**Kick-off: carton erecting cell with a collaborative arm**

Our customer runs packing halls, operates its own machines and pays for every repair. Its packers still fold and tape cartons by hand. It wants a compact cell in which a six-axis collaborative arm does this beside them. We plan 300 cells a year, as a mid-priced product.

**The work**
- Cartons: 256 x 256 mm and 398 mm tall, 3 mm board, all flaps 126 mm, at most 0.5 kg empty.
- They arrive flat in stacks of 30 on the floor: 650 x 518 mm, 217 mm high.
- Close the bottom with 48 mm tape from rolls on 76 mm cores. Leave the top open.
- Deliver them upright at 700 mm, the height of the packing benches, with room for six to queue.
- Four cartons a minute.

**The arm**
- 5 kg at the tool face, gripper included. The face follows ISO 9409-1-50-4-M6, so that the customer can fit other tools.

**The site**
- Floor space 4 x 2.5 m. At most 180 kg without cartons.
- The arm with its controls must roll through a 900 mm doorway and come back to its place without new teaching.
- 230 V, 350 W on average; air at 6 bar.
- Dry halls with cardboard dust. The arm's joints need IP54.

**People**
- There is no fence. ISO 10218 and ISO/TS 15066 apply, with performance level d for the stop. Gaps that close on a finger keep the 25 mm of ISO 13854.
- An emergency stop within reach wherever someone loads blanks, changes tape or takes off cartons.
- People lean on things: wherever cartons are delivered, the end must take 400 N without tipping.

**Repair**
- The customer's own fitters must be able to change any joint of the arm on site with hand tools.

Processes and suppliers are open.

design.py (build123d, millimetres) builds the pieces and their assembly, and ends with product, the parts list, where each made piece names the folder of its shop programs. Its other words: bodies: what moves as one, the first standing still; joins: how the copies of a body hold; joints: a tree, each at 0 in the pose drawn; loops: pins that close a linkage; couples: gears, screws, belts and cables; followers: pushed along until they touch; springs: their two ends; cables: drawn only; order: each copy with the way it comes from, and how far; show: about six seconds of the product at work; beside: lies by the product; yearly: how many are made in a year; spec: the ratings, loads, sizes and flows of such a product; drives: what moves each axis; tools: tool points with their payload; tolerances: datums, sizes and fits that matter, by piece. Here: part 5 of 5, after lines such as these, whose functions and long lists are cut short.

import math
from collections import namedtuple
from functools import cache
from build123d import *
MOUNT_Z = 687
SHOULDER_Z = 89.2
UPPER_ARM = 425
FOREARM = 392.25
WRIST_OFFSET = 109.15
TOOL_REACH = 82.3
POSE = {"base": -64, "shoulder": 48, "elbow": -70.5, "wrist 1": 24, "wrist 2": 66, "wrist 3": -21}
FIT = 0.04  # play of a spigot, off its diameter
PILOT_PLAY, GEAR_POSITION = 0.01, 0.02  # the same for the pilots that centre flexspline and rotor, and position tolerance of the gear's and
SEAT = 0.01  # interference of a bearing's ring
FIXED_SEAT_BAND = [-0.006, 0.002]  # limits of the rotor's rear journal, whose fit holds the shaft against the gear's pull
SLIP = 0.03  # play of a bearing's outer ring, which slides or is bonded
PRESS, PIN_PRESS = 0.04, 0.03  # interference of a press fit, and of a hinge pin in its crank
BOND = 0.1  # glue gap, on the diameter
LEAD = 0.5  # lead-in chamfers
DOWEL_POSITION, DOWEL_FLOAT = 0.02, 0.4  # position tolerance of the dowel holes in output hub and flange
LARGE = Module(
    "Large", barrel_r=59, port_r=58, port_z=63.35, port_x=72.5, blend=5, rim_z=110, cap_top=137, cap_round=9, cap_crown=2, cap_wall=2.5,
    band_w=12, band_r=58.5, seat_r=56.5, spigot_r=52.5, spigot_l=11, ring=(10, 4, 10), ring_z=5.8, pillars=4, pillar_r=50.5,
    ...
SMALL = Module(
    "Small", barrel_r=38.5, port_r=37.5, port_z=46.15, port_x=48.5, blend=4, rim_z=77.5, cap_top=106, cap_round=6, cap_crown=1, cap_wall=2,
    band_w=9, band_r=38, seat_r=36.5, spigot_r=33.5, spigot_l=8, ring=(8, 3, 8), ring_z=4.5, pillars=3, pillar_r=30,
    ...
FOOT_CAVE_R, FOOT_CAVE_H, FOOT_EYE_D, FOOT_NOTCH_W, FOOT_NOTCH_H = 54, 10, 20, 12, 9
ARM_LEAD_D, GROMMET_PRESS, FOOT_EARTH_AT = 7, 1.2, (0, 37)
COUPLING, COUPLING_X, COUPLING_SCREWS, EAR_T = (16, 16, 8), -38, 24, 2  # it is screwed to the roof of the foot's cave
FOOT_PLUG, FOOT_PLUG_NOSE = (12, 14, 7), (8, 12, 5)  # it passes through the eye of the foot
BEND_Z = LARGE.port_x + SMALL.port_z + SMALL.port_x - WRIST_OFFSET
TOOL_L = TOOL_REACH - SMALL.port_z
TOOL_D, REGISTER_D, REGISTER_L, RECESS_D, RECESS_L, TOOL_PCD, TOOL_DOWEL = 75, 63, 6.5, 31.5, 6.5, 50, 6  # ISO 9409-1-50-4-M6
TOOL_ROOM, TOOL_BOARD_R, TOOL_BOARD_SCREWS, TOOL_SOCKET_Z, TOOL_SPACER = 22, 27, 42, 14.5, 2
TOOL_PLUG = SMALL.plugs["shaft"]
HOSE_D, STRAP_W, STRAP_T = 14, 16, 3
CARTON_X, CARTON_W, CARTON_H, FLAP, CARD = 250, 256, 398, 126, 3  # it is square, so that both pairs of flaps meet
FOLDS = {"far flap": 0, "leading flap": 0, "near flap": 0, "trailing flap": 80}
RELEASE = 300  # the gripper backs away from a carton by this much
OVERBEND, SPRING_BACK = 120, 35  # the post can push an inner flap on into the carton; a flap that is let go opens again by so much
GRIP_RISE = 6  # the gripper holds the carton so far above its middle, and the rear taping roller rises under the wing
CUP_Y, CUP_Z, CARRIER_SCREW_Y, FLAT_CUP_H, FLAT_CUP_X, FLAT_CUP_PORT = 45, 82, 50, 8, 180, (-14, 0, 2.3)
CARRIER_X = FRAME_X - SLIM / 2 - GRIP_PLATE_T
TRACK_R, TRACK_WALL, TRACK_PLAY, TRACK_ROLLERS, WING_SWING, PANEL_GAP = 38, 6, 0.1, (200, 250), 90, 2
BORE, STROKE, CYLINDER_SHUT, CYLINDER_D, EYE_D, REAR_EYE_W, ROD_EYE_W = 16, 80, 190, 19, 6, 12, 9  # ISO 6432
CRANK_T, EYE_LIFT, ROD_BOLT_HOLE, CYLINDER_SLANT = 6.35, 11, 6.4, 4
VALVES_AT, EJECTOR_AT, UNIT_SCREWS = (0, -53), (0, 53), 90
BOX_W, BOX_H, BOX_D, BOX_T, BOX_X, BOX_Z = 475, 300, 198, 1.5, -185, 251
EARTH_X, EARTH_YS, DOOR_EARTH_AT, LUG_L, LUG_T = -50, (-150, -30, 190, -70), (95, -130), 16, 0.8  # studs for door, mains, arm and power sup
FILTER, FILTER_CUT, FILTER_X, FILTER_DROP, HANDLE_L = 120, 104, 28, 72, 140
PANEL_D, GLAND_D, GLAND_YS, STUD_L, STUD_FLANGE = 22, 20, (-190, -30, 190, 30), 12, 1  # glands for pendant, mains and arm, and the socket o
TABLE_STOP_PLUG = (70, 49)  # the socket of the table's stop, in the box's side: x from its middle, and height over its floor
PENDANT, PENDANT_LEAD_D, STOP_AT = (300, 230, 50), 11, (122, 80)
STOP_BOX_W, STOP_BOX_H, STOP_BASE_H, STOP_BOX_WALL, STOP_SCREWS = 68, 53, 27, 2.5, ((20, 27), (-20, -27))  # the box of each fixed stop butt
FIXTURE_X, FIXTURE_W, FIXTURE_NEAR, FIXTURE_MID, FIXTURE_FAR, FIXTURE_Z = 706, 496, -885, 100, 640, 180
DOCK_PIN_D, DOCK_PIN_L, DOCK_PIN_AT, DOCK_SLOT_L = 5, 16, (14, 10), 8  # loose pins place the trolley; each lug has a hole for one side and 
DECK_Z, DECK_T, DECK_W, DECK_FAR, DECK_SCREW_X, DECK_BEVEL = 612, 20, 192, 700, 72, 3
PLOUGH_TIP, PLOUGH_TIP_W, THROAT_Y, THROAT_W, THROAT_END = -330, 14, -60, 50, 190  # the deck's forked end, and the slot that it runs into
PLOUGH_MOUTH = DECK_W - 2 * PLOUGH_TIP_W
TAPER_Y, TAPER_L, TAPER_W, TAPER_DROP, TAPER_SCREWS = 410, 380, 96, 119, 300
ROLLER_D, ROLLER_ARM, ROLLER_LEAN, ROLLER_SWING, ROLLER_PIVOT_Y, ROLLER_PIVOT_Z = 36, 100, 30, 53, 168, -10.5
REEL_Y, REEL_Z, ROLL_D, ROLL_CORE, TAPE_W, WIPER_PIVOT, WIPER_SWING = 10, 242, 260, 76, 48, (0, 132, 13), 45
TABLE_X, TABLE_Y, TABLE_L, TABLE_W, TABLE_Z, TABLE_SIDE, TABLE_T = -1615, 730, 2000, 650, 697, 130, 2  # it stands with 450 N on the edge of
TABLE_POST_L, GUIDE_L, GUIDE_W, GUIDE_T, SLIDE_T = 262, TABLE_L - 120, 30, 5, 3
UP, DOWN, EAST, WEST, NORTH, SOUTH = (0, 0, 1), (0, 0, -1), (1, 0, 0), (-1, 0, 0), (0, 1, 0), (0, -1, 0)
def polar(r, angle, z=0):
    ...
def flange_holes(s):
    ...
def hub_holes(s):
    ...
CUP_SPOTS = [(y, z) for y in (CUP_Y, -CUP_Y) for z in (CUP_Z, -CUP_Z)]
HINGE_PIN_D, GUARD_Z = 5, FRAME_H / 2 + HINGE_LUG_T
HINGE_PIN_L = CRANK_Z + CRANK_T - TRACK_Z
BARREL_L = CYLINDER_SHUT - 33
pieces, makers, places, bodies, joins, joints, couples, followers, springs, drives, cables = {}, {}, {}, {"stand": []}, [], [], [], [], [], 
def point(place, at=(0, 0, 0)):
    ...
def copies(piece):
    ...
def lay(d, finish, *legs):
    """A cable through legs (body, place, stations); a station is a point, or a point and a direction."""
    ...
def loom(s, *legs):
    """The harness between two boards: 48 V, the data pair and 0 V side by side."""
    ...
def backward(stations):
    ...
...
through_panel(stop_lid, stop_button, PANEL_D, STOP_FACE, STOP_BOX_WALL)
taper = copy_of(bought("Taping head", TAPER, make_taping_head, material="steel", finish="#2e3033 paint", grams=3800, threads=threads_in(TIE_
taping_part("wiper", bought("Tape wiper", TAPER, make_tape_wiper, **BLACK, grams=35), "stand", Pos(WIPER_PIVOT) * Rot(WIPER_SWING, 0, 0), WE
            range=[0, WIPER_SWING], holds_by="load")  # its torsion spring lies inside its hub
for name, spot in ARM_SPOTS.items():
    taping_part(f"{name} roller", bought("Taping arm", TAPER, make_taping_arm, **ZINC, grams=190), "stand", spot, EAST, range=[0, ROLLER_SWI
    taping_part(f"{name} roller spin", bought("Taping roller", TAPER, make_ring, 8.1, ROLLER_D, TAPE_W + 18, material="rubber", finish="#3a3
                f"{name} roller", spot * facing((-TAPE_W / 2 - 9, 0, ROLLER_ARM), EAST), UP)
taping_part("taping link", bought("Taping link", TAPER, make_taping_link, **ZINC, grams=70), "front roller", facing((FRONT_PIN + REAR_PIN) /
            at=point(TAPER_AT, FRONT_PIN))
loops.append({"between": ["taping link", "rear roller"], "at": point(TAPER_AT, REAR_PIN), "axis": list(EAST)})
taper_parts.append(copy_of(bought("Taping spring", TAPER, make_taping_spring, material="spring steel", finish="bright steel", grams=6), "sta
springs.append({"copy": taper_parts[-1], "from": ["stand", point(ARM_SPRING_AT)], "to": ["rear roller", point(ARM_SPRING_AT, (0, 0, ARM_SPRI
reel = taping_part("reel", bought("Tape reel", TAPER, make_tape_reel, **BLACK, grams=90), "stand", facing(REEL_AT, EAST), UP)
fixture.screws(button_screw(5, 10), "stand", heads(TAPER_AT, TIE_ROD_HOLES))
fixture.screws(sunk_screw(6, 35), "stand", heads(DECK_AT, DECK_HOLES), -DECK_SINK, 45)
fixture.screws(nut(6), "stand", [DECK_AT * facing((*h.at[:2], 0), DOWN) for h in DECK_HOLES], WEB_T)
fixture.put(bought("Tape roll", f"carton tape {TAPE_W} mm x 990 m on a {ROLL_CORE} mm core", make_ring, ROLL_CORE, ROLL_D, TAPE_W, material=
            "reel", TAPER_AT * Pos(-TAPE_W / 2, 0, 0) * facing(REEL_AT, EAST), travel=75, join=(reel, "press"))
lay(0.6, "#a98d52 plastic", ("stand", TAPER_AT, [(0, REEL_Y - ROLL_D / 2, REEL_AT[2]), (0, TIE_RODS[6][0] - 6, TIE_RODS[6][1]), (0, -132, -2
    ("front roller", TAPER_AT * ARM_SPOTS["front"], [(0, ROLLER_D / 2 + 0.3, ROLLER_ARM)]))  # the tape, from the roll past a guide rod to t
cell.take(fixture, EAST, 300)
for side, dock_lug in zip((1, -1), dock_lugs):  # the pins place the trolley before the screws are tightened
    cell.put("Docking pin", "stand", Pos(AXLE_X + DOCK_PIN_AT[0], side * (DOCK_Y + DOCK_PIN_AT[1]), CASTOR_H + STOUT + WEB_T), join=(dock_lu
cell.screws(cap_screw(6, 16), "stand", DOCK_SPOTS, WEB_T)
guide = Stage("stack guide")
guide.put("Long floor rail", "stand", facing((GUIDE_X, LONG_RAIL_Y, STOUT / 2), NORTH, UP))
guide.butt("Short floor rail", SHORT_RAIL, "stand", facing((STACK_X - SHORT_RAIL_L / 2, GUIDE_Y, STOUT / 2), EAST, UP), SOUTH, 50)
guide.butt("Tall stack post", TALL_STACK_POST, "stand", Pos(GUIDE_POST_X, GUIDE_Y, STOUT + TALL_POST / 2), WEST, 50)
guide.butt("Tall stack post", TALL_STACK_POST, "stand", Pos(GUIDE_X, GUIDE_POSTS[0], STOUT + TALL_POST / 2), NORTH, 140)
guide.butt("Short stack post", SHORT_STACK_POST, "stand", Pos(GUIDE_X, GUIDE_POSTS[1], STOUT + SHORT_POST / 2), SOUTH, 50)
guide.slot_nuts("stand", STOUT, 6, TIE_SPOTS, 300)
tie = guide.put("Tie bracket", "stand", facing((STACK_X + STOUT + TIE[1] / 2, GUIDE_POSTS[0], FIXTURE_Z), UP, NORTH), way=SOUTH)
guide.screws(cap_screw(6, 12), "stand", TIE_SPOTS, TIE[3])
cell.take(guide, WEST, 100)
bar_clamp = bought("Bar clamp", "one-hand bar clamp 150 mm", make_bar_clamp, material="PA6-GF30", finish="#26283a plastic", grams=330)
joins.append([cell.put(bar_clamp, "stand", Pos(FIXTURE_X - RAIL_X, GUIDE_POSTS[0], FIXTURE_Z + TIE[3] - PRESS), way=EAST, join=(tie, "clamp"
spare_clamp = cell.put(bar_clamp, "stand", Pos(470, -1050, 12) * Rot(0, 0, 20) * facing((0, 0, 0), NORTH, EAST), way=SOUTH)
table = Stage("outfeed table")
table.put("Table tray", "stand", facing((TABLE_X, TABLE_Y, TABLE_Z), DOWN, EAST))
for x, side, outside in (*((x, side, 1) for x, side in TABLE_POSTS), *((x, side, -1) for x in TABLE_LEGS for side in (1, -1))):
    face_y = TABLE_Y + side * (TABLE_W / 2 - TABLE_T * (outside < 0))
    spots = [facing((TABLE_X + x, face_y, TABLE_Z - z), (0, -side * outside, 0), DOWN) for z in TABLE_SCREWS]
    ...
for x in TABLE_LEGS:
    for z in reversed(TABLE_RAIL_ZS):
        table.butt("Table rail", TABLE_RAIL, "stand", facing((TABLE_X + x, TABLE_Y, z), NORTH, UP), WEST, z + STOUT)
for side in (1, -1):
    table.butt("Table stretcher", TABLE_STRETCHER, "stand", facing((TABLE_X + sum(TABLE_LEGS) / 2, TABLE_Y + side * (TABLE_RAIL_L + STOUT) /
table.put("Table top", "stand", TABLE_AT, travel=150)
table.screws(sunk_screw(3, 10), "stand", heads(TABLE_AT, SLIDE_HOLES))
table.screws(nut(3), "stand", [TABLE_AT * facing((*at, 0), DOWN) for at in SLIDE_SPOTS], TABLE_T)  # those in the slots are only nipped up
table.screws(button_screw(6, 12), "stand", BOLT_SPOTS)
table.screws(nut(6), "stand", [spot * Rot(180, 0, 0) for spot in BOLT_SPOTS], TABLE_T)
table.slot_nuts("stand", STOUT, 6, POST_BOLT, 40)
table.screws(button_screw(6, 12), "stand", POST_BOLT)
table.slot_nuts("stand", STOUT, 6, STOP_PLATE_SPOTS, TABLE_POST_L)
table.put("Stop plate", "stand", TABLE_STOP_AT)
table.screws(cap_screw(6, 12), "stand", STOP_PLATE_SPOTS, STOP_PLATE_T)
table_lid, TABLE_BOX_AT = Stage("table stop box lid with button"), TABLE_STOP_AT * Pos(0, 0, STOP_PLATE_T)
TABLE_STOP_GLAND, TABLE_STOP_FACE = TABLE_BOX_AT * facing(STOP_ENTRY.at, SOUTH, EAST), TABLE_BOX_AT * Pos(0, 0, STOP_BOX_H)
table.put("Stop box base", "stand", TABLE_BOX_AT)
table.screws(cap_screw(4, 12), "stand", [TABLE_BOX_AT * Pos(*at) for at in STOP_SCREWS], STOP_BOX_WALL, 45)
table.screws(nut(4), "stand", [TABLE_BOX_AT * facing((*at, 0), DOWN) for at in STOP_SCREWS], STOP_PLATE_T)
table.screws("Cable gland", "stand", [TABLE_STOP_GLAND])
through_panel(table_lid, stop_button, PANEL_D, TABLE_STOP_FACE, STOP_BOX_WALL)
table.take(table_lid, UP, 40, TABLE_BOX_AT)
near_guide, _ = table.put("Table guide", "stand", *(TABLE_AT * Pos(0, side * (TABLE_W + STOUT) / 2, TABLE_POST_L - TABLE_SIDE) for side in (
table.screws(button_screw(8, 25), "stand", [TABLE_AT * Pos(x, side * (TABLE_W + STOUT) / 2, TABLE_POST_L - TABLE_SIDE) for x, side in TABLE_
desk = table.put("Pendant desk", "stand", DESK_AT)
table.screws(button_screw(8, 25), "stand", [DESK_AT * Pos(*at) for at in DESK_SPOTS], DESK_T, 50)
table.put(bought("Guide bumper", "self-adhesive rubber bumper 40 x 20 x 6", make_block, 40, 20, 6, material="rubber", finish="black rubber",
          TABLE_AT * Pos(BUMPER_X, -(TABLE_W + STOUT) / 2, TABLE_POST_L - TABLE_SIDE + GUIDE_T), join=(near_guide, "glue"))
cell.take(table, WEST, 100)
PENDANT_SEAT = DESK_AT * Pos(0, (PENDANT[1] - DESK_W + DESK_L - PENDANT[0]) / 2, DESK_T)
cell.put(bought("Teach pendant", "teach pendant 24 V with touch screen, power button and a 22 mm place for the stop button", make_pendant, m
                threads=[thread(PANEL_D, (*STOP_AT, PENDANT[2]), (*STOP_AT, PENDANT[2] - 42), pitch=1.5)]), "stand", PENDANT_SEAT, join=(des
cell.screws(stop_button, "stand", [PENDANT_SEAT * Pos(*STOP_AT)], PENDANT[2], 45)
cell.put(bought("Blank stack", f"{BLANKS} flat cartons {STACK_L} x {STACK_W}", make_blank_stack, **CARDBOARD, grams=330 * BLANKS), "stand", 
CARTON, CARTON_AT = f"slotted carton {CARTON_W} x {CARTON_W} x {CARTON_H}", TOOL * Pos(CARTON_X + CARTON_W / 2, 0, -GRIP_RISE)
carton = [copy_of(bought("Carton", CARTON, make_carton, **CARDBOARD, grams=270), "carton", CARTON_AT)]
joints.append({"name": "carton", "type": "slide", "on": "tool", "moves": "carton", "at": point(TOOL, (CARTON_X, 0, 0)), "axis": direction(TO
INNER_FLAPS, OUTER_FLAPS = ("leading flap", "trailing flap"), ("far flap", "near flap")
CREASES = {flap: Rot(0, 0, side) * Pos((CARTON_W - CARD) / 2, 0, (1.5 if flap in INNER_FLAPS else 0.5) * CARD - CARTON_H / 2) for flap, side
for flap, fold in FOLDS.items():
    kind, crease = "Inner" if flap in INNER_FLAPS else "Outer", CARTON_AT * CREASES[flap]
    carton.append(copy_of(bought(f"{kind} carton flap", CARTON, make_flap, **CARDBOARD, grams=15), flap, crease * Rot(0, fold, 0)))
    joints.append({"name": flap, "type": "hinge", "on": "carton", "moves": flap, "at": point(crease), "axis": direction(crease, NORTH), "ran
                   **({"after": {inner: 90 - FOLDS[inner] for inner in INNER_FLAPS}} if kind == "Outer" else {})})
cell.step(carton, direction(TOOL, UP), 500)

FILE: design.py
# ---------------------------------------------------------------- cables and hoses
# Mains 100-240 V, 8 A: cord through its gland to the power supply's fused and switched terminals; its earth core has a stud of its own, and a lead from the next stud earths the supply's case.
# 24 V, 4 A: power supply to controller, which feeds the filter fan, the pendant and both channels of each stop button: one by the pendant's cable, the others by plugged cables to fixture and table.
# 48 V, 12.5 A: power supply, controller's contactors, chopper (54 V) with its resistor, 10 A fuse, arm cable, foot coupling, then a lead from board to board, with RS-485.
# The elbow's board feeds the wrists' thinner leads through a 5 A fuse, and the tool board has one of 1 A. The spare socket of each large board takes an empty plug.
# Each bridge has a clamp diode and 328 uF (small: 94), which keep its ripple under 1 V at 20 kHz; the controller charges them before the contactors close.
# Each drive board makes 12 V, and from it 3.3 V, 0.2 A for each of its two channels, by step-down converters.
# Each drive board: three phase leads to its motor, each over its own shunt; yellow leads to its brake solenoid (0.4 A for 0.1 s, then 0.1 A); a white lead from each channel to its own encoder head.
# Channel A drives the bridge and reads the motor's encoder, channel B reads the output's. Both read the currents and report on the bus, and either alone stops the bridge and drops the brake.
# Peak torque through a gear of 75%: 2 N m from 13.1 A rms (18.6 A) in the large motor, 0.4 N m from 5.4 A rms (7.7 A) in the small.
# Tool board: 24 V, 0.6 A from the 48 V, by the M8 socket to the four valve coils and the vacuum switch.
# Stop, category 1: the wing's coils drop and the motors brake; half a second later the contactors open, and the brake pins rise into stars that stand still.
HARNESS, BLACK_LINE = "#d07020 plastic", "black rubber"
FOOT_BEND, LEAD_Z, LEAD_END = 12, FOOT_NOTCH_H / 2, COUPLING_X - COUPLING[0] / 2
lay(ARM_LEAD_D, BLACK_LINE, ("stand", PLUG_AT, [((32, 0, 13), EAST)]), ("stand", FOOT_AT, [(-88, -95, -112), (-135, -30, -85), (-160, 0, -30), ((-115, 0, LEAD_Z), EAST), ((LEAD_END, 0, LEAD_Z), EAST)]))
PLUG_END = Vector(point(FOOT_AT.inverse() * FOOT_PLUG_AT, (FOOT_PLUG[0], 0, 0)))
loom(LARGE, ("stand", FOOT_AT, [(PLUG_END, EAST), ((-FOOT_BEND, 0, PLUG_END.Z), EAST), ((0, 0, PLUG_END.Z + FOOT_BEND), UP)]), ("turret", BASE, through_tube(LARGE)))
loom(LARGE, ("turret", BASE, through_port(LARGE)), ("upper arm", SHOULDER, through_tube(LARGE)))
loom(LARGE, ("upper arm", SHOULDER, through_port(LARGE)), ("upper arm", ELBOW, backward(through_port(LARGE))))
loom(SMALL, ("upper arm", ELBOW * Rot(0, 0, LARGE.plugs["wrists"][3]), backward(through_tube(LARGE, "wrists"))),
     ("forearm", ELBOW_OUT, [((0, 0, 40 - BEND_Z), DOWN), ((40, 0, -BEND_Z), EAST)]), ("forearm", WRIST_1, backward(through_port(SMALL))))
loom(SMALL, ("forearm", WRIST_1, backward(through_tube(SMALL))), ("wrist link 1", WRIST_2, backward(through_port(SMALL))))
loom(SMALL, ("wrist link 1", WRIST_2, backward(through_tube(SMALL))), ("wrist link 2", WRIST_3, backward(through_port(SMALL))))
TOOL_LEAD = plug_back(TOOL_PLUG, TOOL_SPACER - TOOL_ROOM)
loom(SMALL, ("wrist link 2", WRIST_3, backward(through_tube(SMALL))), ("tool", WRIST_3_OUT, [((0, 0, TOOL_LEAD.Z - TOOL_LEAD.X), DOWN), (tuple(TOOL_LEAD), WEST)]))
lay(2.4, HARNESS, ("tool", WRIST_3_OUT, [(TOOL_BOARD_R - 5, 0, -TOOL_SOCKET_Z - 1.5), (TOOL_D / 2 - 8, 0, -TOOL_SOCKET_Z)]))
lay(4.5, "grey plastic", ("tool", TOOL, [((TOOL_SOCKET_Z - TOOL_L, 0, TOOL_D / 2 + 4), UP), ((TOOL_SOCKET_Z - TOOL_L, 14, TOOL_D / 2 + 18), NORTH), (20, 52, 20), (20, 40, -50), (50, 20, -62), (95, 14, -22), (140, 24, -24), ((CARRIER_X - 37, 24, -37), EAST)]))
lay(3, "grey plastic", ("tool", TOOL, [((CARRIER_X - 37, -24, -37), WEST), (CARRIER_X - 70, -24, -10), (CARRIER_X - 85, -6, 30), ((CARRIER_X - 50, 18, EJECTOR_AT[1]), EAST)]))

# the air line: service unit, straps on both tubes, valve block; then ejector, cups and cylinders
lay(HOSE_D, BLACK_LINE, ("stand", AIR_AT, [((0, 0, 110), UP)]), ("stand", Location(), [(200, -190, 390), (85, -190, 471), (-55, -160, 570), (-160, -100, 615), (-205, -40, 690)]),
    ("upper arm", UPPER_AT, [(-10, 20, -165), (-35, -66, -115), (-45, -52, -10), ((-49, -24, 108), UP), (-30, -48, 190), (-28, -66, 228), (-56, -30, 252), (-62, 25, 245), (-66, 75, 228)]),
    ("forearm", FORE_AT, [(-45, -165, -20), (-35, -167, 73), (10, -100, 123), (50, -25, 150), (54, 25, 190), (48, 75, 245), (44, 76, 305), (30, 30, 372), (-5, -45, 385)]),
    ("tool", TOOL, [(45, 34, 46), (95, 26, 22), (150, 26, 10), ((CARRIER_X - 20, 24, VALVES_AT[1] + 20), DOWN)]))
for x in (-18, -30):
    lay(6, BLACK_LINE, ("tool", TOOL, [((CARRIER_X + x, -24, VALVES_AT[1] + 20), UP), ((CARRIER_X + x, -24, EJECTOR_AT[1] - 15), UP)]))
for y, z in CUP_SPOTS:
    side = math.copysign(1, y)
    lay(4, BLACK_LINE, ("tool", TOOL, [((CARRIER_X - 26, side * 36, EJECTOR_AT[1] + z / 10), (0, side, 0)), (CARRIER_X - 45, side * 68, 10 + z * 0.7), ((CARRIER_X - 6, y, z), EAST)]))

for z, barrel_at in zip((1, -1), places["Cylinder barrel"]):
    for side, along in ((1, 17), (-1, BARREL_L - 25)):
        x, y, height = point(TOOL.inverse() * barrel_at, (along, z * CYLINDER_D / 2, 0))
        lay(4, BLACK_LINE, ("tool", TOOL, [((CARRIER_X - 24, side * 33, VALVES_AT[1] + z * 10), (0, side, 0)), (CARRIER_X - 40, side * 84, (VALVES_AT[1] + height) / 2 - z * 12),
                                           ((x - 34, y, height - z * 18), (0, 0, z)), ((x, y, height), EAST)]))
for side, cup_at in zip((1, -1), WING_CUP_SPOTS):
    lay(4, "#d8d8d8 plastic", ("tool", TOOL, [((CARRIER_X - 18, -36, EJECTOR_AT[1] + side * 10), SOUTH), (CARRIER_X - 16, -76, 30 + side * 45), (CARRIER_X - 12, -112, side * 78)]),
        ("wing", HINGE_AT, [((25, -38, side * 88), EAST), (70, -22, side * 96), (115, -5, side * 105)]), ("wing", cup_at, [(FLAT_CUP_PORT, EAST)]))
lay(20, BLACK_LINE, ("stand", AIR_AT, [((0, 22, 80), NORTH)]), ("stand", Location(), [(400, -120, 150), ((400, 100, 11), NORTH), (380, 600, 11), (200, 850, 11), (-200, 820, 11), (-1000, 682, 11)]))

# the arm cable, coiled on the box; mains; the cables of pendant and both fixed stops; the box's own wiring
COIL = [(BOX_X - 45 + r * math.cos(a), 75 + r * 1.15 * math.sin(a), BOX_Z + BOX_H + lift + 0.4 * r * math.cos(a))
        for r, lift in ((138, 48), (124, 50), (132, 62), (100, 52), (74, 56), (52, 60)) for a in (math.radians(210 - 60 * k) for k in range(6))]
GLAND_Z, WIRE_X = BOX_Z - 24, BOX_X - 30
lay(12, BLACK_LINE, ("stand", PLUG_AT, [((-32, 0, 13), WEST)]),
    ("stand", Location(), [*COIL, (BOX_X - 70, 150, 640), (BOX_X - 20, 290, 590), (BOX_X, 300, 300), (BOX_X, 245, 165), ((BOX_X, GLAND_YS[2], GLAND_Z), UP), ((BOX_X, GLAND_YS[2], BOX_Z + 20), UP), ((UNIT_X - 55, 160, BOX_Z + 95), UP)]))
lay(8, "#30343c plastic", ("stand", Location(), [((UNIT_X - 42, -70, BOX_Z + 70), WEST), ((BOX_X, GLAND_YS[1], BOX_Z + 12), DOWN), ((BOX_X, GLAND_YS[1], GLAND_Z), DOWN), (BOX_X, 60, 160), (BOX_X, 200, 130), ((-140, 420, 5), (0.4, 0.9, 0)), (100, 900, 5), (200, 1300, 5), (-300, 1420, 5), (-800, 1250, 5)]))
lay(PENDANT_LEAD_D, BLACK_LINE, ("stand", Location(), [((UNIT_X - 70, -20, BOX_Z + 110), WEST), (WIRE_X, -90, BOX_Z + 90), ((BOX_X, GLAND_YS[0], BOX_Z + 12), DOWN), ((BOX_X, GLAND_YS[0], GLAND_Z), DOWN), (-200, -290, 90), ((-250, -400, 7), (-0.8, -0.6, 0)), (-448, -500, 7), (-612, -589, 7), (-766, -769, 7)]),
    ("stand", Location(), [(-1050, -900, 7), (-1450, -700, 7), (-1540, -200, 7), ((-1400, 200, 7), NORTH)]), ("stand", PENDANT_SEAT, [(225, STOP_AT[1] - 15, -700), ((215, STOP_AT[1], -40), UP)]),
    ("stand", PENDANT_SEAT, [((x, STOP_AT[1], PENDANT[2] / 2), WEST) for x in (PENDANT[0] / 2, STOP_AT[0] + PANEL_D / 2)]))
SPARE_TURNS = [(150 + r * math.cos(a), -75 + 0.6 * r * math.sin(a), COLUMN_Z + lift + tilt * r * (1 + math.sin(a)))
               for r, lift, tilt in ((85, 12, 0.2), (70, 22, 0.6), (80, 32, 0.9)) for a in (math.radians(270 + 60 * k) for k in range(6))]  # of the second stop's cable, on the trolley
lay(7, BLACK_LINE, ("stand", Location(), [((UNIT_X - 70, GLAND_YS[3], BOX_Z + 110), WEST), ((BOX_X, GLAND_YS[3], BOX_Z + 80), DOWN), ((BOX_X, GLAND_YS[3], BOX_Z + 9), DOWN)]))
lay(7, BLACK_LINE, ("stand", Location(), [((BOX_X, GLAND_YS[3], GLAND_Z), DOWN), (-145, -5, 185), (-90, -70, 150), (30, -110, 140),
                                          *SPARE_TURNS, (170, -130, 170), (250, -80, 170), (300, 60, 157), (340, 220, 150)]),
    ("stand", Pos(FIXTURE_X, FIXTURE_FAR, FIXTURE_Z), [(-310, -300, -20), ((-258, -190, -10), NORTH), ((-258, 5, -10), NORTH), ((-232, 31, -10), EAST), ((-50, 22, -10), EAST), ((12, 22, 50), UP), ((14, 22, 200), UP)]),
    ("stand", STOP_GLAND, [((0, 0, 24), DOWN), ((0, 0, (PANEL_D - STOP_BOX_W) / 2), DOWN)]))
lay(7, BLACK_LINE, ("stand", STOP_PLUGS[1], [((0, 0, -9), DOWN)]), ("stand", Location(), [((BOX_X + TABLE_STOP_PLUG[0], 175, BOX_Z + 95), UP)]))
lay(7, BLACK_LINE, ("stand", STOP_PLUGS[1], [((0, 0, 24), UP)]),  # the table's stop: its cable runs under the table
    ("stand", Location(), [(-125, 330, 255), (-160, 400, 160), (-250, 450, 60), ((-420, 480, 6), WEST), (-1000, 520, 6), (-1800, 540, 6), ((-2380, 480, 6), (-0.7, -0.7, 0)), (-2450, 385, 45), ((-2459, 350, 170), UP)]),
    ("stand", TABLE_STOP_GLAND, [((0, 0, 24), DOWN), ((0, 0, (PANEL_D - STOP_BOX_W) / 2), DOWN)]))
lay(7, "red plastic", ("stand", Location(), [((UNIT_X - 20, -52.5, BOX_Z + 220), NORTH), ((UNIT_X - 20, -35, BOX_Z + 220), NORTH)]))
lay(5, "white plastic", ("stand", Location(), [((UNIT_X - 10, 75, BOX_Z + 70), UP), ((UNIT_X - 10, 75, BOX_Z + 95), UP)]))
lay(3, "red plastic", ("stand", Location(), [((BOX_X + FILTER_X - 51, 45 - BOX_W / 2, BOX_Z + 230), NORTH), (WIRE_X, -70, BOX_Z + 230), ((UNIT_X - 70, -15, BOX_Z + 230), EAST)]))

FLOWS = [*({"of": "air", "bar": 0.7, "in": point(at, (0, 0, 4)), "out": point(at * Pos(1, 0, 0), FLAT_CUP_PORT), "bore": 1.5} for at in WING_CUP_SPOTS),  # drawn off through the cups
         *({"of": "air", "bar": 0.7, "in": point(at, (0, 0, 20)), "out": point(at, (0, 0, -10)), "bore": 2.5} for at in places["Frame cup"])]

# protective earth: the cord's core to its stud; from the other studs in the same floor, leads to door and power supply, and the arm cable's core to the foot
EARTH, LUG_END = "#9ab520 plastic", [((LUG_L, 0, 2.4), EAST)]
lay(3, EARTH, ("stand", EARTH_SPOTS[0], [*LUG_END, ((40, 0, 26), UP), ((40, 0, 100), UP), ((40, -20, 120), SOUTH)]),
    ("door", DOOR_EARTH, [((56, -45, 26), NORTH), *backward(LUG_END)]))  # it stands in a loop beside the hinges, and stays slack with the door wide open
lay(3, EARTH, ("stand", EARTH_SPOTS[3], [*LUG_END, (70, -18, 8)]), ("stand", SUPPLY_EARTH, backward(LUG_END)))
for spot in EARTH_SPOTS[1:3]:
    lay(3, EARTH, ("stand", spot, [*LUG_END, ((LUG_L + 10, 0, 12.4), UP), ((LUG_L + 20, 0, 22.4), EAST), ((-EARTH_X - 4, 0, 7), DOWN)]))
lay(2.4, EARTH, ("stand", FOOT_EARTH, LUG_END), ("stand", FOOT_AT, [((LEAD_END - 2.5, 3.5, LEAD_Z), SOUTH)]))


def carton_at(x, y, z, tilt, heading):
    return Pos(x, y, z) * Rot(0, 0, heading) * Rot(tilt, 0, 0) * Pos(0, 0, CARTON_H / 2)


def arm_turns(*station):
    """The six axes for a station, with the tool level and the elbow up."""
    tilt, heading = station[3:]
    wrist = (carton_at(*station) * Pos(0, 0, GRIP_RISE)).position - polar(TOOL_REACH + CARTON_X + CARTON_W / 2, heading)
    out, rise = math.sqrt(wrist.X**2 + wrist.Y**2 - WRIST_OFFSET**2), wrist.Z + SMALL.port_x + SMALL.port_z - MOUNT_Z - SHOULDER_Z
    base = (math.degrees(math.atan2(wrist.Y, wrist.X) + math.atan2(WRIST_OFFSET, out)) + 90) % 360 - 90
    elbow = -math.degrees(math.acos((out**2 + rise**2 - UPPER_ARM**2 - FOREARM**2) / (2 * UPPER_ARM * FOREARM)))
    chord = Vector(UPPER_ARM, 0) + polar(FOREARM, elbow)
    shoulder = math.degrees(math.atan2(rise, out) - math.atan2(chord.Y, chord.X))
    return {joint: round(angle - POSE[joint], 2) for joint, angle in zip(POSE, (base, shoulder, elbow, -shoulder - elbow, heading - base, tilt))}


def prong(side):
    """Points on the top of a prong, along its edges and its middle."""
    slope = (PLOUGH_MOUTH - THROAT_W) / 2 / (THROAT_Y - PLOUGH_TIP)
    edges = [(max(PLOUGH_MOUTH / 2 - slope * (y - PLOUGH_TIP), THROAT_W / 2), y) for y in range(PLOUGH_TIP, THROAT_END, 6)]
    return [Vector(FIXTURE_X + side * x, y, DECK_Z) for inner, y in edges for x in (inner, (inner + DECK_W / 2) / 2, DECK_W / 2)]


PRONGS = {flap: prong(1 if flap == "far flap" else -1) for flap in FOLDS}


def fold_of(flap, station):
    """How far its prong has folded a flap."""
    crease, fold = Plane(carton_at(*station) * CREASES[flap]), 0
    for spot in (at - crease.origin for at in PRONGS[flap]):
        reach, drop = -spot.dot(crease.x_dir), -spot.dot(crease.z_dir)
        if abs(spot.dot(crease.y_dir)) < CARTON_W / 2 + CARD and math.hypot(reach, drop) < FLAP + 2 * CARD:
            fold = max(fold, math.atan2(reach, drop) + math.atan2(CARD, math.hypot(reach, drop)))
    return min(round(math.degrees(fold), 1), 90)


def roller_swing(y):
    """How far the carton, in passing, holds the linked rollers down."""
    for swing in range(ROLLER_SWING):
        roller = polar(ROLLER_ARM, ROLLER_LEAN + swing)
        beside = abs(abs(y - TAPER_Y) - ROLLER_PIVOT_Y + roller.Y) - CARTON_W / 2
        if math.hypot(max(beside, 0), max(DECK_T - ROLLER_PIVOT_Z - roller.X, 0)) > ROLLER_D / 2 + CARD:
            return swing
    return ROLLER_SWING


SHOW, stations, folds = [], [], dict(FOLDS)


def carry(seconds, *station, steps=1, folding=(), others=lambda *station: {}):
    """Takes the carton to a station; in several steps, along a straight line."""
    start = stations[-1] if stations else station
    for k in range(1, steps + 1):
        now = [a + (b - a) * k / steps for a, b in zip(start, station)]
        flaps = {flap: max(fold_of(flap, now), folds[flap] - SPRING_BACK) for flap in folding}
        folds.update({flap: max(fold, folds[flap]) for flap, fold in flaps.items()})
        SHOW.append({"move": {**arm_turns(*now), **{flap: round(fold - FOLDS[flap], 1) for flap, fold in flaps.items()}, **others(*now)}, "seconds": seconds / steps, "steady": steps > 1})
    stations.append(station)


def at_fork(seconds, x, y, z, tilt, heading, steps, folding, **more):
    """A station that counts from the middle of the fork's mouth."""
    carry(seconds, FIXTURE_X + x, PLOUGH_TIP + y, SLIDE_Z + z, tilt, heading, steps=steps, folding=folding, **more)


def taping(x, y, *_):
    """What the carton does to the taping head on its way over it."""
    drawn = min(max(y + CARTON_W / 2 - TAPER_Y + ROLLER_PIVOT_Y - ROLLER_D, 0), CARTON_W + ROLLER_ARM)
    spin = round(math.degrees(-2 * drawn / ROLLER_D))
    return {"front roller": roller_swing(y), "front roller spin": -spin, "rear roller spin": spin, "reel": round(math.degrees(-2 * drawn / ROLL_D)),
            "wiper": WIPER_SWING * (y + CARTON_W / 2 > TAPER_Y + WIPER_PIVOT[1] - ROLLER_D / 2)}


SLIDE_Z, ON_PRONG, FAR_FLAP = DECK_Z + 1, -112, OUTER_FLAPS[:1]
TABLE_END, DOWN_X, DOWN_Y, DOWN_Z = TABLE_X + TABLE_L / 2 + 60, TABLE_X + TABLE_L / 2 - 205, TABLE_Y - 170, TABLE_Z + SLIDE_T + 2
at_fork(0.4, ON_PRONG, -110, 110, -30, 0, 1, INNER_FLAPS)
at_fork(0.5, ON_PRONG, 105, 72, -32, 0, 8, INNER_FLAPS)  # nose down, the near prong folds the leading flap and passes under the trailing one
at_fork(0.4, ON_PRONG, 25, 0, 0, 0, 8, INNER_FLAPS)  # it presses both shut
at_fork(0.2, ON_PRONG, 15, 2, 15, 0, 3, INNER_FLAPS)
at_fork(0.3, -52, 15, 2, 15, 0, 5, FAR_FLAP, others=lambda *_: {flap: 90 - FOLDS[flap] for flap in INNER_FLAPS})  # and carries them until the far prong has put the far flap under them
at_fork(0.3, 18, 0, 35, 5, 0, 6, FAR_FLAP)
at_fork(0.2, 18, -60, 35, 0, 0, 2, FAR_FLAP)
at_fork(0.3, 40, -90, 35, 0, 20, 3, FAR_FLAP)  # the far flap stays on its prong while the near one comes round the other's tip
at_fork(0.2, 100, -90, 35, 0, 20, 3, FAR_FLAP)
at_fork(0.2, 105, -50, 35, 0, 20, 2, FAR_FLAP)
at_fork(0.4, 0, 20, 40, 0, 0, 8, OUTER_FLAPS)  # the prongs sweep both in
at_fork(0.6, 0, 310, 0, 0, 0, 10, OUTER_FLAPS)  # the deck presses them flat
carry(0.3, FIXTURE_X, 140, SLIDE_Z, 0, 0, steps=8)
carry(1.2, FIXTURE_X, 680, SLIDE_Z, 0, 0, steps=36, others=taping)  # the front roller lays the tape on, and the rear one wipes the cut end up the back
carry(0.2, FIXTURE_X, 700, SLIDE_Z + 90, 0, 0, steps=2)
carry(0.8, 60, 900, 890, 0, 85, others=lambda *_: {"wiper": 0})  # round to the table
carry(0.7, TABLE_END, DOWN_Y, 870, 0, 180)
carry(0.3, TABLE_END, DOWN_Y, DOWN_Z, 0, 180, steps=2)
carry(0.5, DOWN_X, DOWN_Y, DOWN_Z, 0, 180, steps=8)  # coming in over the table's end, it pushes the cartons before it on by one
carry(0.5, DOWN_X, DOWN_Y, DOWN_Z, 0, 180, others=lambda *_: {"wing": -WING_SWING})  # the vacuum is let off, and the wing opens for the next blank
carry(0.5, DOWN_X + RELEASE, DOWN_Y, DOWN_Z, 0, 180, steps=8, others=lambda x, *_: {"carton": x - DOWN_X})


# ---------------------------------------------------------------- sizes that are held closer than the general tolerance
def dowelled(s, shoulder_z, seat_z, holes):
    """The output bearing centres hub and flange, so their dowel holes are held true to its shoulder and seat."""
    spots = [[round(h.at.X, 2), round(h.at.Y, 2), seat_z] for h in holes if h.kind == "ream"]
    return {"general": "ISO 2768-mK", "datums": [[0, s.roller_bore / 2 + 1, shoulder_z], [0, (s.roller_bore + SEAT) / 2, seat_z], spots[0]],
            "features": [{"at": at, "size": "H7", "position": DOWEL_POSITION} for at in spots]}


def close_seat(d, z, band):
    """A turned piece whose seat at this height is held to a band."""
    return {"general": "ISO 2768-mK", "features": [{"at": [0, d / 2, z], "size": band}]}


def in_line(s):
    """Circular spline and rotor run true to the output, so a housing's bores for them are held to the output bearing's seat."""
    seats = ((s.spline_d, s.spline_top - 1), (s.ball_d + SLIP, s.front_z + 1), (s.stator_d + BOND, s.deck_z - 1))
    return {"features": [{"at": [0, 0, z], "d": d, "size": "H7", "position": GEAR_POSITION} for d, z in seats]}


tolerances = {"Hinge pin": close_seat(HINGE_PIN_D + PIN_PRESS, HINGE_PIN_L - CRANK_T / 2, "h7"), "Docking pin": close_seat(DOCK_PIN_D - FIT, -DOCK_PIN_L / 2, "h7")}
for size in (LARGE, SMALL):
    tolerances[f"{size.name} output flange"] = dowelled(size, size.roller_z, size.roller_z + 1, flange_holes(size))
    tolerances[f"{size.name} output hub"] = dowelled(size, size.roller_top, size.roller_top - 1, hub_holes(size))
    tolerances[f"{size.name} output hub"]["features"].append({"at": [0, (size.boss_bore - PILOT_PLAY) / 2, size.hub_top + 1], "size": "h6", "position": GEAR_POSITION})
    tolerances[f"{size.name} housing"] = in_line(size)
    tolerances[f"{size.name} motor plate"] = close_seat(size.stator_d + BOND - PILOT_PLAY, size.deck_z - LEAD, "h7")
    tolerances[f"{size.name} rotor shaft"] = close_seat(size.journal_d + SEAT, size.rear_z + size.ball_w / 2, FIXED_SEAT_BAND)

if __name__ == "__main__":
    assembly = Compound(children=[
        *copies("Headstock"),  # Headstock
        *copies("Sill"),  # Sill
        *copies("Slot nut 40 M6"),  # Slot nut 40 M6
        *copies("Outrigger"),  # Outrigger
        *copies("Cap screw M6x35"),  # Cap screw M6x35
        *copies("Slot nut 40 M8"),  # Slot nut 40 M8
        *copies("Castor fork"),  # Castor fork
        *copies("Castor wheel"),  # Castor wheel
        *copies("Castor pedal"),  # Castor pedal
        *copies("Base plate"),  # Base plate
        *copies("Column"),  # Column
        *copies("Top plate"),  # Top plate
        *copies("Gusset"),  # Gusset
        *copies("Fin"),  # Fin
        *copies("Cap screw M6x25"),  # Cap screw M6x25
        *copies("Air service unit"),  # Air service unit
        *copies("Cap screw M6x12"),  # Cap screw M6x12
        *copies("End cap"),  # End cap
        *copies("Box shell"),  # Box shell
        *copies("Box back"),  # Box back
        *copies("Door jamb"),  # Door jamb
        *copies("Earth stud"),  # Earth stud
        *copies("Earth lug M5"),  # Earth lug M5
        *copies("Lock nut M5"),  # Lock nut M5
        *copies("Box handle"),  # Box handle
        *copies("Cable gland"),  # Cable gland
        *copies("Panel nut M20"),  # Panel nut M20
        *copies("Stop coupling"),  # Stop coupling
        *copies("Power supply"),  # Power supply
        *copies("Button screw M4x8"),  # Button screw M4x8
        *copies("Controller"),  # Controller
        *copies("Braking resistor"),  # Braking resistor
        *copies("Toothed washer M4"),  # Toothed washer M4
        *copies("Earth lug M4"),  # Earth lug M4
        *copies("Filter fan"),  # Filter fan
        *copies("Outlet filter"),  # Outlet filter
        *copies("Box stand"),  # Box stand
        *copies("Lock nut M6"),  # Lock nut M6
        *copies("Box door"),  # Box door
        *copies("Pendant hook"),  # Pendant hook
        *copies("Lock housing"),  # Lock housing
        *copies("Lock spindle"),  # Lock spindle
        *copies("Panel nut M22"),  # Panel nut M22
        *copies("Lock tongue"),  # Lock tongue
        *copies("Button screw M6x8"),  # Button screw M6x8
        *copies("Door seal"),  # Door seal
        *copies("Box hinge leaf"),  # Box hinge leaf
        *copies("Door hinge leaf"),  # Door hinge leaf
        *copies("Tapping screw"),  # Tapping screw
        *copies("Arm connector"),  # Arm connector
        *copies("Large housing"),  # Large housing
        *copies("Lip seal 25"),  # Lip seal 25
        *copies("Large wave spring"),  # Large wave spring
        *copies("Large stator"),  # Large stator
        *copies("Large rotor shaft"),  # Large rotor shaft
        *copies("Large rotor"),  # Large rotor
        *copies("Bearing 6805 inner ring"),  # Bearing 6805 inner ring
        *copies("Bearing 6805 outer ring"),  # Bearing 6805 outer ring
        *copies("Large motor plate"),  # Large motor plate
        *copies("Standoff M3x12"),  # Standoff M3x12
        *copies("Large wave generator"),  # Large wave generator
        *copies("Tube seal 15"),  # Tube seal 15
        *copies("Brake spring"),  # Brake spring
        *copies("Brake pin"),  # Brake pin
        *copies("Large brake star"),  # Large brake star
        *copies("Large disc spring"),  # Large disc spring
        *copies("Circlip 22"),  # Circlip 22
        *copies("Large motor encoder ring"),  # Large motor encoder ring
        *copies("Set screw M2x3"),  # Set screw M2x3
        *copies("Large encoder plate"),  # Large encoder plate
        *copies("Flanged bush 15x2"),  # Flanged bush 15x2
        *copies("Motor encoder head"),  # Motor encoder head
        *copies("Output encoder head"),  # Output encoder head
        *copies("Cap screw M2x8"),  # Cap screw M2x8
        *copies("Brake solenoid"),  # Brake solenoid
        *copies("Solenoid plunger"),  # Solenoid plunger
        *copies("Nut M4"),  # Nut M4
        *copies("Standoff M3x8"),  # Standoff M3x8
        *copies("Large circular spline"),  # Large circular spline
        *copies("Cap screw M4x16"),  # Cap screw M4x16
        *copies("Large output hub"),  # Large output hub
        *copies("Large cable tube"),  # Large cable tube
        *copies("Dowel 5x20"),  # Dowel 5x20
        *copies("Large flexspline"),  # Large flexspline
        *copies("Large output bearing inner ring"),  # Large output bearing inner ring
        *copies("Large output bearing outer ring"),  # Large output bearing outer ring
        *copies("Large bearing clamp"),  # Large bearing clamp
        *copies("Lip seal 70"),  # Lip seal 70
        *copies("Countersunk screw M4x12"),  # Countersunk screw M4x12
        *copies("Large output flange"),  # Large output flange
        *copies("Cap screw M5x25"),  # Cap screw M5x25
        *copies("Dowel 3x6"),  # Dowel 3x6
        *copies("Flanged bush 13x14"),  # Flanged bush 13x14
        *copies("Large output encoder ring"),  # Large output encoder ring
        *copies("Large drive board"),  # Large drive board
        *copies("Large bus connector"),  # Large bus connector
        *copies("Large motor connector"),  # Large motor connector
        *copies("Small bus connector"),  # Small bus connector
        *copies("Standoff M3x6"),  # Standoff M3x6
        *copies("Countersunk screw M4x10"),  # Countersunk screw M4x10
        *copies("Large band"),  # Large band
        *copies("Upper tube"),  # Upper tube
        *copies("Upper tube end"),  # Upper tube end
        *copies("Dowel 4x6"),  # Dowel 4x6
        *copies("Elbow bend"),  # Elbow bend
        *copies("Forearm tube"),  # Forearm tube
        *copies("Forearm tube end"),  # Forearm tube end
        *copies("Countersunk screw M3x8"),  # Countersunk screw M3x8
        *copies("Small band"),  # Small band
        *copies("Small housing"),  # Small housing
        *copies("Lip seal 15"),  # Lip seal 15
        *copies("Small wave spring"),  # Small wave spring
        *copies("Small stator"),  # Small stator
        *copies("Small rotor shaft"),  # Small rotor shaft
        *copies("Small rotor"),  # Small rotor
        *copies("Bearing 6802 inner ring"),  # Bearing 6802 inner ring
        *copies("Bearing 6802 outer ring"),  # Bearing 6802 outer ring
        *copies("Small motor plate"),  # Small motor plate
        *copies("Small wave generator"),  # Small wave generator
        *copies("Tube seal 8"),  # Tube seal 8
        *copies("Small brake star"),  # Small brake star
        *copies("Small disc spring"),  # Small disc spring
        *copies("Circlip 12"),  # Circlip 12
        *copies("Small motor encoder ring"),  # Small motor encoder ring
        *copies("Small encoder plate"),  # Small encoder plate
        *copies("Flanged bush 8x2"),  # Flanged bush 8x2
        *copies("Small circular spline"),  # Small circular spline
        *copies("Cap screw M3x12"),  # Cap screw M3x12
        *copies("Small output hub"),  # Small output hub
        *copies("Small cable tube"),  # Small cable tube
        *copies("Dowel 2.5x14"),  # Dowel 2.5x14
        *copies("Small flexspline"),  # Small flexspline
        *copies("Cap screw M4x8"),  # Cap screw M4x8
        *copies("Small output bearing inner ring"),  # Small output bearing inner ring
        *copies("Small output bearing outer ring"),  # Small output bearing outer ring
        *copies("Small bearing clamp"),  # Small bearing clamp
        *copies("Lip seal 35"),  # Lip seal 35
        *copies("Countersunk screw M3x10"),  # Countersunk screw M3x10
        *copies("Small output flange"),  # Small output flange
        *copies("Cap screw M3x20"),  # Cap screw M3x20
        *copies("Flanged bush 6x11"),  # Flanged bush 6x11
        *copies("Small output encoder ring"),  # Small output encoder ring
        *copies("Small drive board"),  # Small drive board
        *copies("Small motor connector"),  # Small motor connector
        *copies("Tool flange"),  # Tool flange
        *copies("Board spacer"),  # Board spacer
        *copies("Tool board"),  # Tool board
        *copies("Cap screw M3x8"),  # Cap screw M3x8
        *copies("Tool socket"),  # Tool socket
        *copies("Large cap"),  # Large cap
        *copies("Large cap gasket"),  # Large cap gasket
        *copies("Sealing screw M3x6"),  # Sealing screw M3x6
        *copies("Small cap"),  # Small cap
        *copies("Small cap gasket"),  # Small cap gasket
        *copies("Foot"),  # Foot
        *copies("Foot coupling"),  # Foot coupling
        *copies("Cap screw M3x6"),  # Cap screw M3x6
        *copies("Cap screw M4x6"),  # Cap screw M4x6
        *copies("Lead grommet"),  # Lead grommet
        *copies("Hexagon bolt M8x30"),  # Hexagon bolt M8x30
        *copies("Foot plug"),  # Foot plug
        *copies("Dowel 8x12"),  # Dowel 8x12
        *copies("Washer M8"),  # Washer M8

        *copies("Nut M8"),  # Nut M8
        *copies("Upper hose strap"),  # Upper hose strap
        *copies("White hose strap"),  # White hose strap
        *copies("Forearm hose strap"),  # Forearm hose strap
        *copies("Tool adapter"),  # Tool adapter
        *copies("Stem"),  # Stem
        *copies("Carrier"),  # Carrier
        *copies("Dowel 6x12"),  # Dowel 6x12
        *copies("Frame rail"),  # Frame rail
        *copies("Frame bar"),  # Frame bar
        *copies("Button screw M5x12"),  # Button screw M5x12
        *copies("Slot nut 20 M5"),  # Slot nut 20 M5
        *copies("Pivot block"),  # Pivot block
        *copies("Button screw M5x10"),  # Button screw M5x10
        *copies("Frame cup"),  # Frame cup
        *copies("Thin nut M8"),  # Thin nut M8
        *copies("Valve block"),  # Valve block
        *copies("Ejector"),  # Ejector
        *copies("Wing rail"),  # Wing rail
        *copies("Wing bar"),  # Wing bar
        *copies("Flat cup"),  # Flat cup
        *copies("Eye spacer"),  # Eye spacer
        *copies("Crank"),  # Crank
        *copies("Hinge pin"),  # Hinge pin
        *copies("Track guard"),  # Track guard
        *copies("Track roller inner ring"),  # Track roller inner ring
        *copies("Track roller outer ring"),  # Track roller outer ring
        *copies("Hinge lug"),  # Hinge lug
        *copies("Washer M5"),  # Washer M5
        *copies("Cylinder barrel"),  # Cylinder barrel
        *copies("Cylinder rod"),  # Cylinder rod
        *copies("Rod eye ball"),  # Rod eye ball
        *copies("Short shoulder screw"),  # Short shoulder screw
        *copies("Thin nut M5"),  # Thin nut M5
        *copies("Lower hinge lug"),  # Lower hinge lug
        *copies("Button screw M5x22"),  # Button screw M5x22
        *copies("Cap screw M6x16"),  # Cap screw M6x16
        *copies("Middle tube"),  # Middle tube
        *copies("Side tube"),  # Side tube
        *copies("End tube"),  # End tube
        *copies("Fixture leg"),  # Fixture leg
        *copies("Docking lug"),  # Docking lug
        *copies("Folding post"),  # Folding post
        *copies("Upright"),  # Upright
        *copies("Deck bracket"),  # Deck bracket
        *copies("Stop bracket"),  # Stop bracket
        *copies("Post cap"),  # Post cap
        *copies("Leg plug"),  # Leg plug
        *copies("Stop box base"),  # Stop box base
        *copies("Cap screw M4x12"),  # Cap screw M4x12
        *copies("Stop box lid"),  # Stop box lid
        *copies("Stop button"),  # Stop button
        *copies("Deck plate"),  # Deck plate
        *copies("Taping head"),  # Taping head
        *copies("Tape wiper"),  # Tape wiper
        *copies("Taping arm"),  # Taping arm
        *copies("Taping roller"),  # Taping roller
        *copies("Taping link"),  # Taping link
        *copies("Taping spring"),  # Taping spring
        *copies("Tape reel"),  # Tape reel
        *copies("Countersunk screw M6x35"),  # Countersunk screw M6x35
        *copies("Tape roll"),  # Tape roll
        *copies("Docking pin"),  # Docking pin
        *copies("Long floor rail"),  # Long floor rail
        *copies("Short floor rail"),  # Short floor rail
        *copies("Tall stack post"),  # Tall stack post
        *copies("Short stack post"),  # Short stack post
        *copies("Tie bracket"),  # Tie bracket
        *copies("Bar clamp"),  # Bar clamp
        *copies("Table tray"),  # Table tray
        *copies("Table post"),  # Table post
        *copies("Table leg"),  # Table leg
        *copies("Table rail"),  # Table rail
        *copies("Table stretcher"),  # Table stretcher
        *copies("Table top"),  # Table top
        *copies("Lock nut M3"),  # Lock nut M3
        *copies("Button screw M6x12"),  # Button screw M6x12
        *copies("Stop plate"),  # Stop plate
        *copies("Table guide"),  # Table guide
        *copies("Pendant desk"),  # Pendant desk
        *copies("Button screw M8x25"),  # Button screw M8x25
        *copies("Guide bumper"),  # Guide bumper
        *copies("Teach pendant"),  # Teach pendant
        *copies("Blank stack"),  # Blank stack
        *copies("Carton"),  # Carton
        *copies("Outer carton flap"),  # Outer carton flap
        *copies("Inner carton flap"),  # Inner carton flap
    ])

product = {
    "name": "Case erecting cell with a six-axis collaborative arm",
    "yearly": 300,
    "pieces": pieces,
    "bodies": bodies,
    "joins": joins,
    "joints": joints,
    "couples": couples,
    "loops": loops,
    "followers": followers,
    "springs": springs,
    "drives": drives,
    "tools": [{"on": tool_flange, "at": point(TOOL), "payload_kg": 5},  # the arm's rating, of which the gripper takes 3 kg
              {"on": carrier, "at": point(CARTON_AT), "payload_kg": 0.5}],  # an empty carton
    "cables": cables,
    "tolerances": tolerances,
    "order": cell.steps,
    "show": SHOW,
    "beside": [spare_clamp],
    "spec": {"grams": 137000, "volts": 230, "watts": 350, "mates": [[tool_flange, f"PCD {TOOL_PCD}"]], "flows": FLOWS},
}
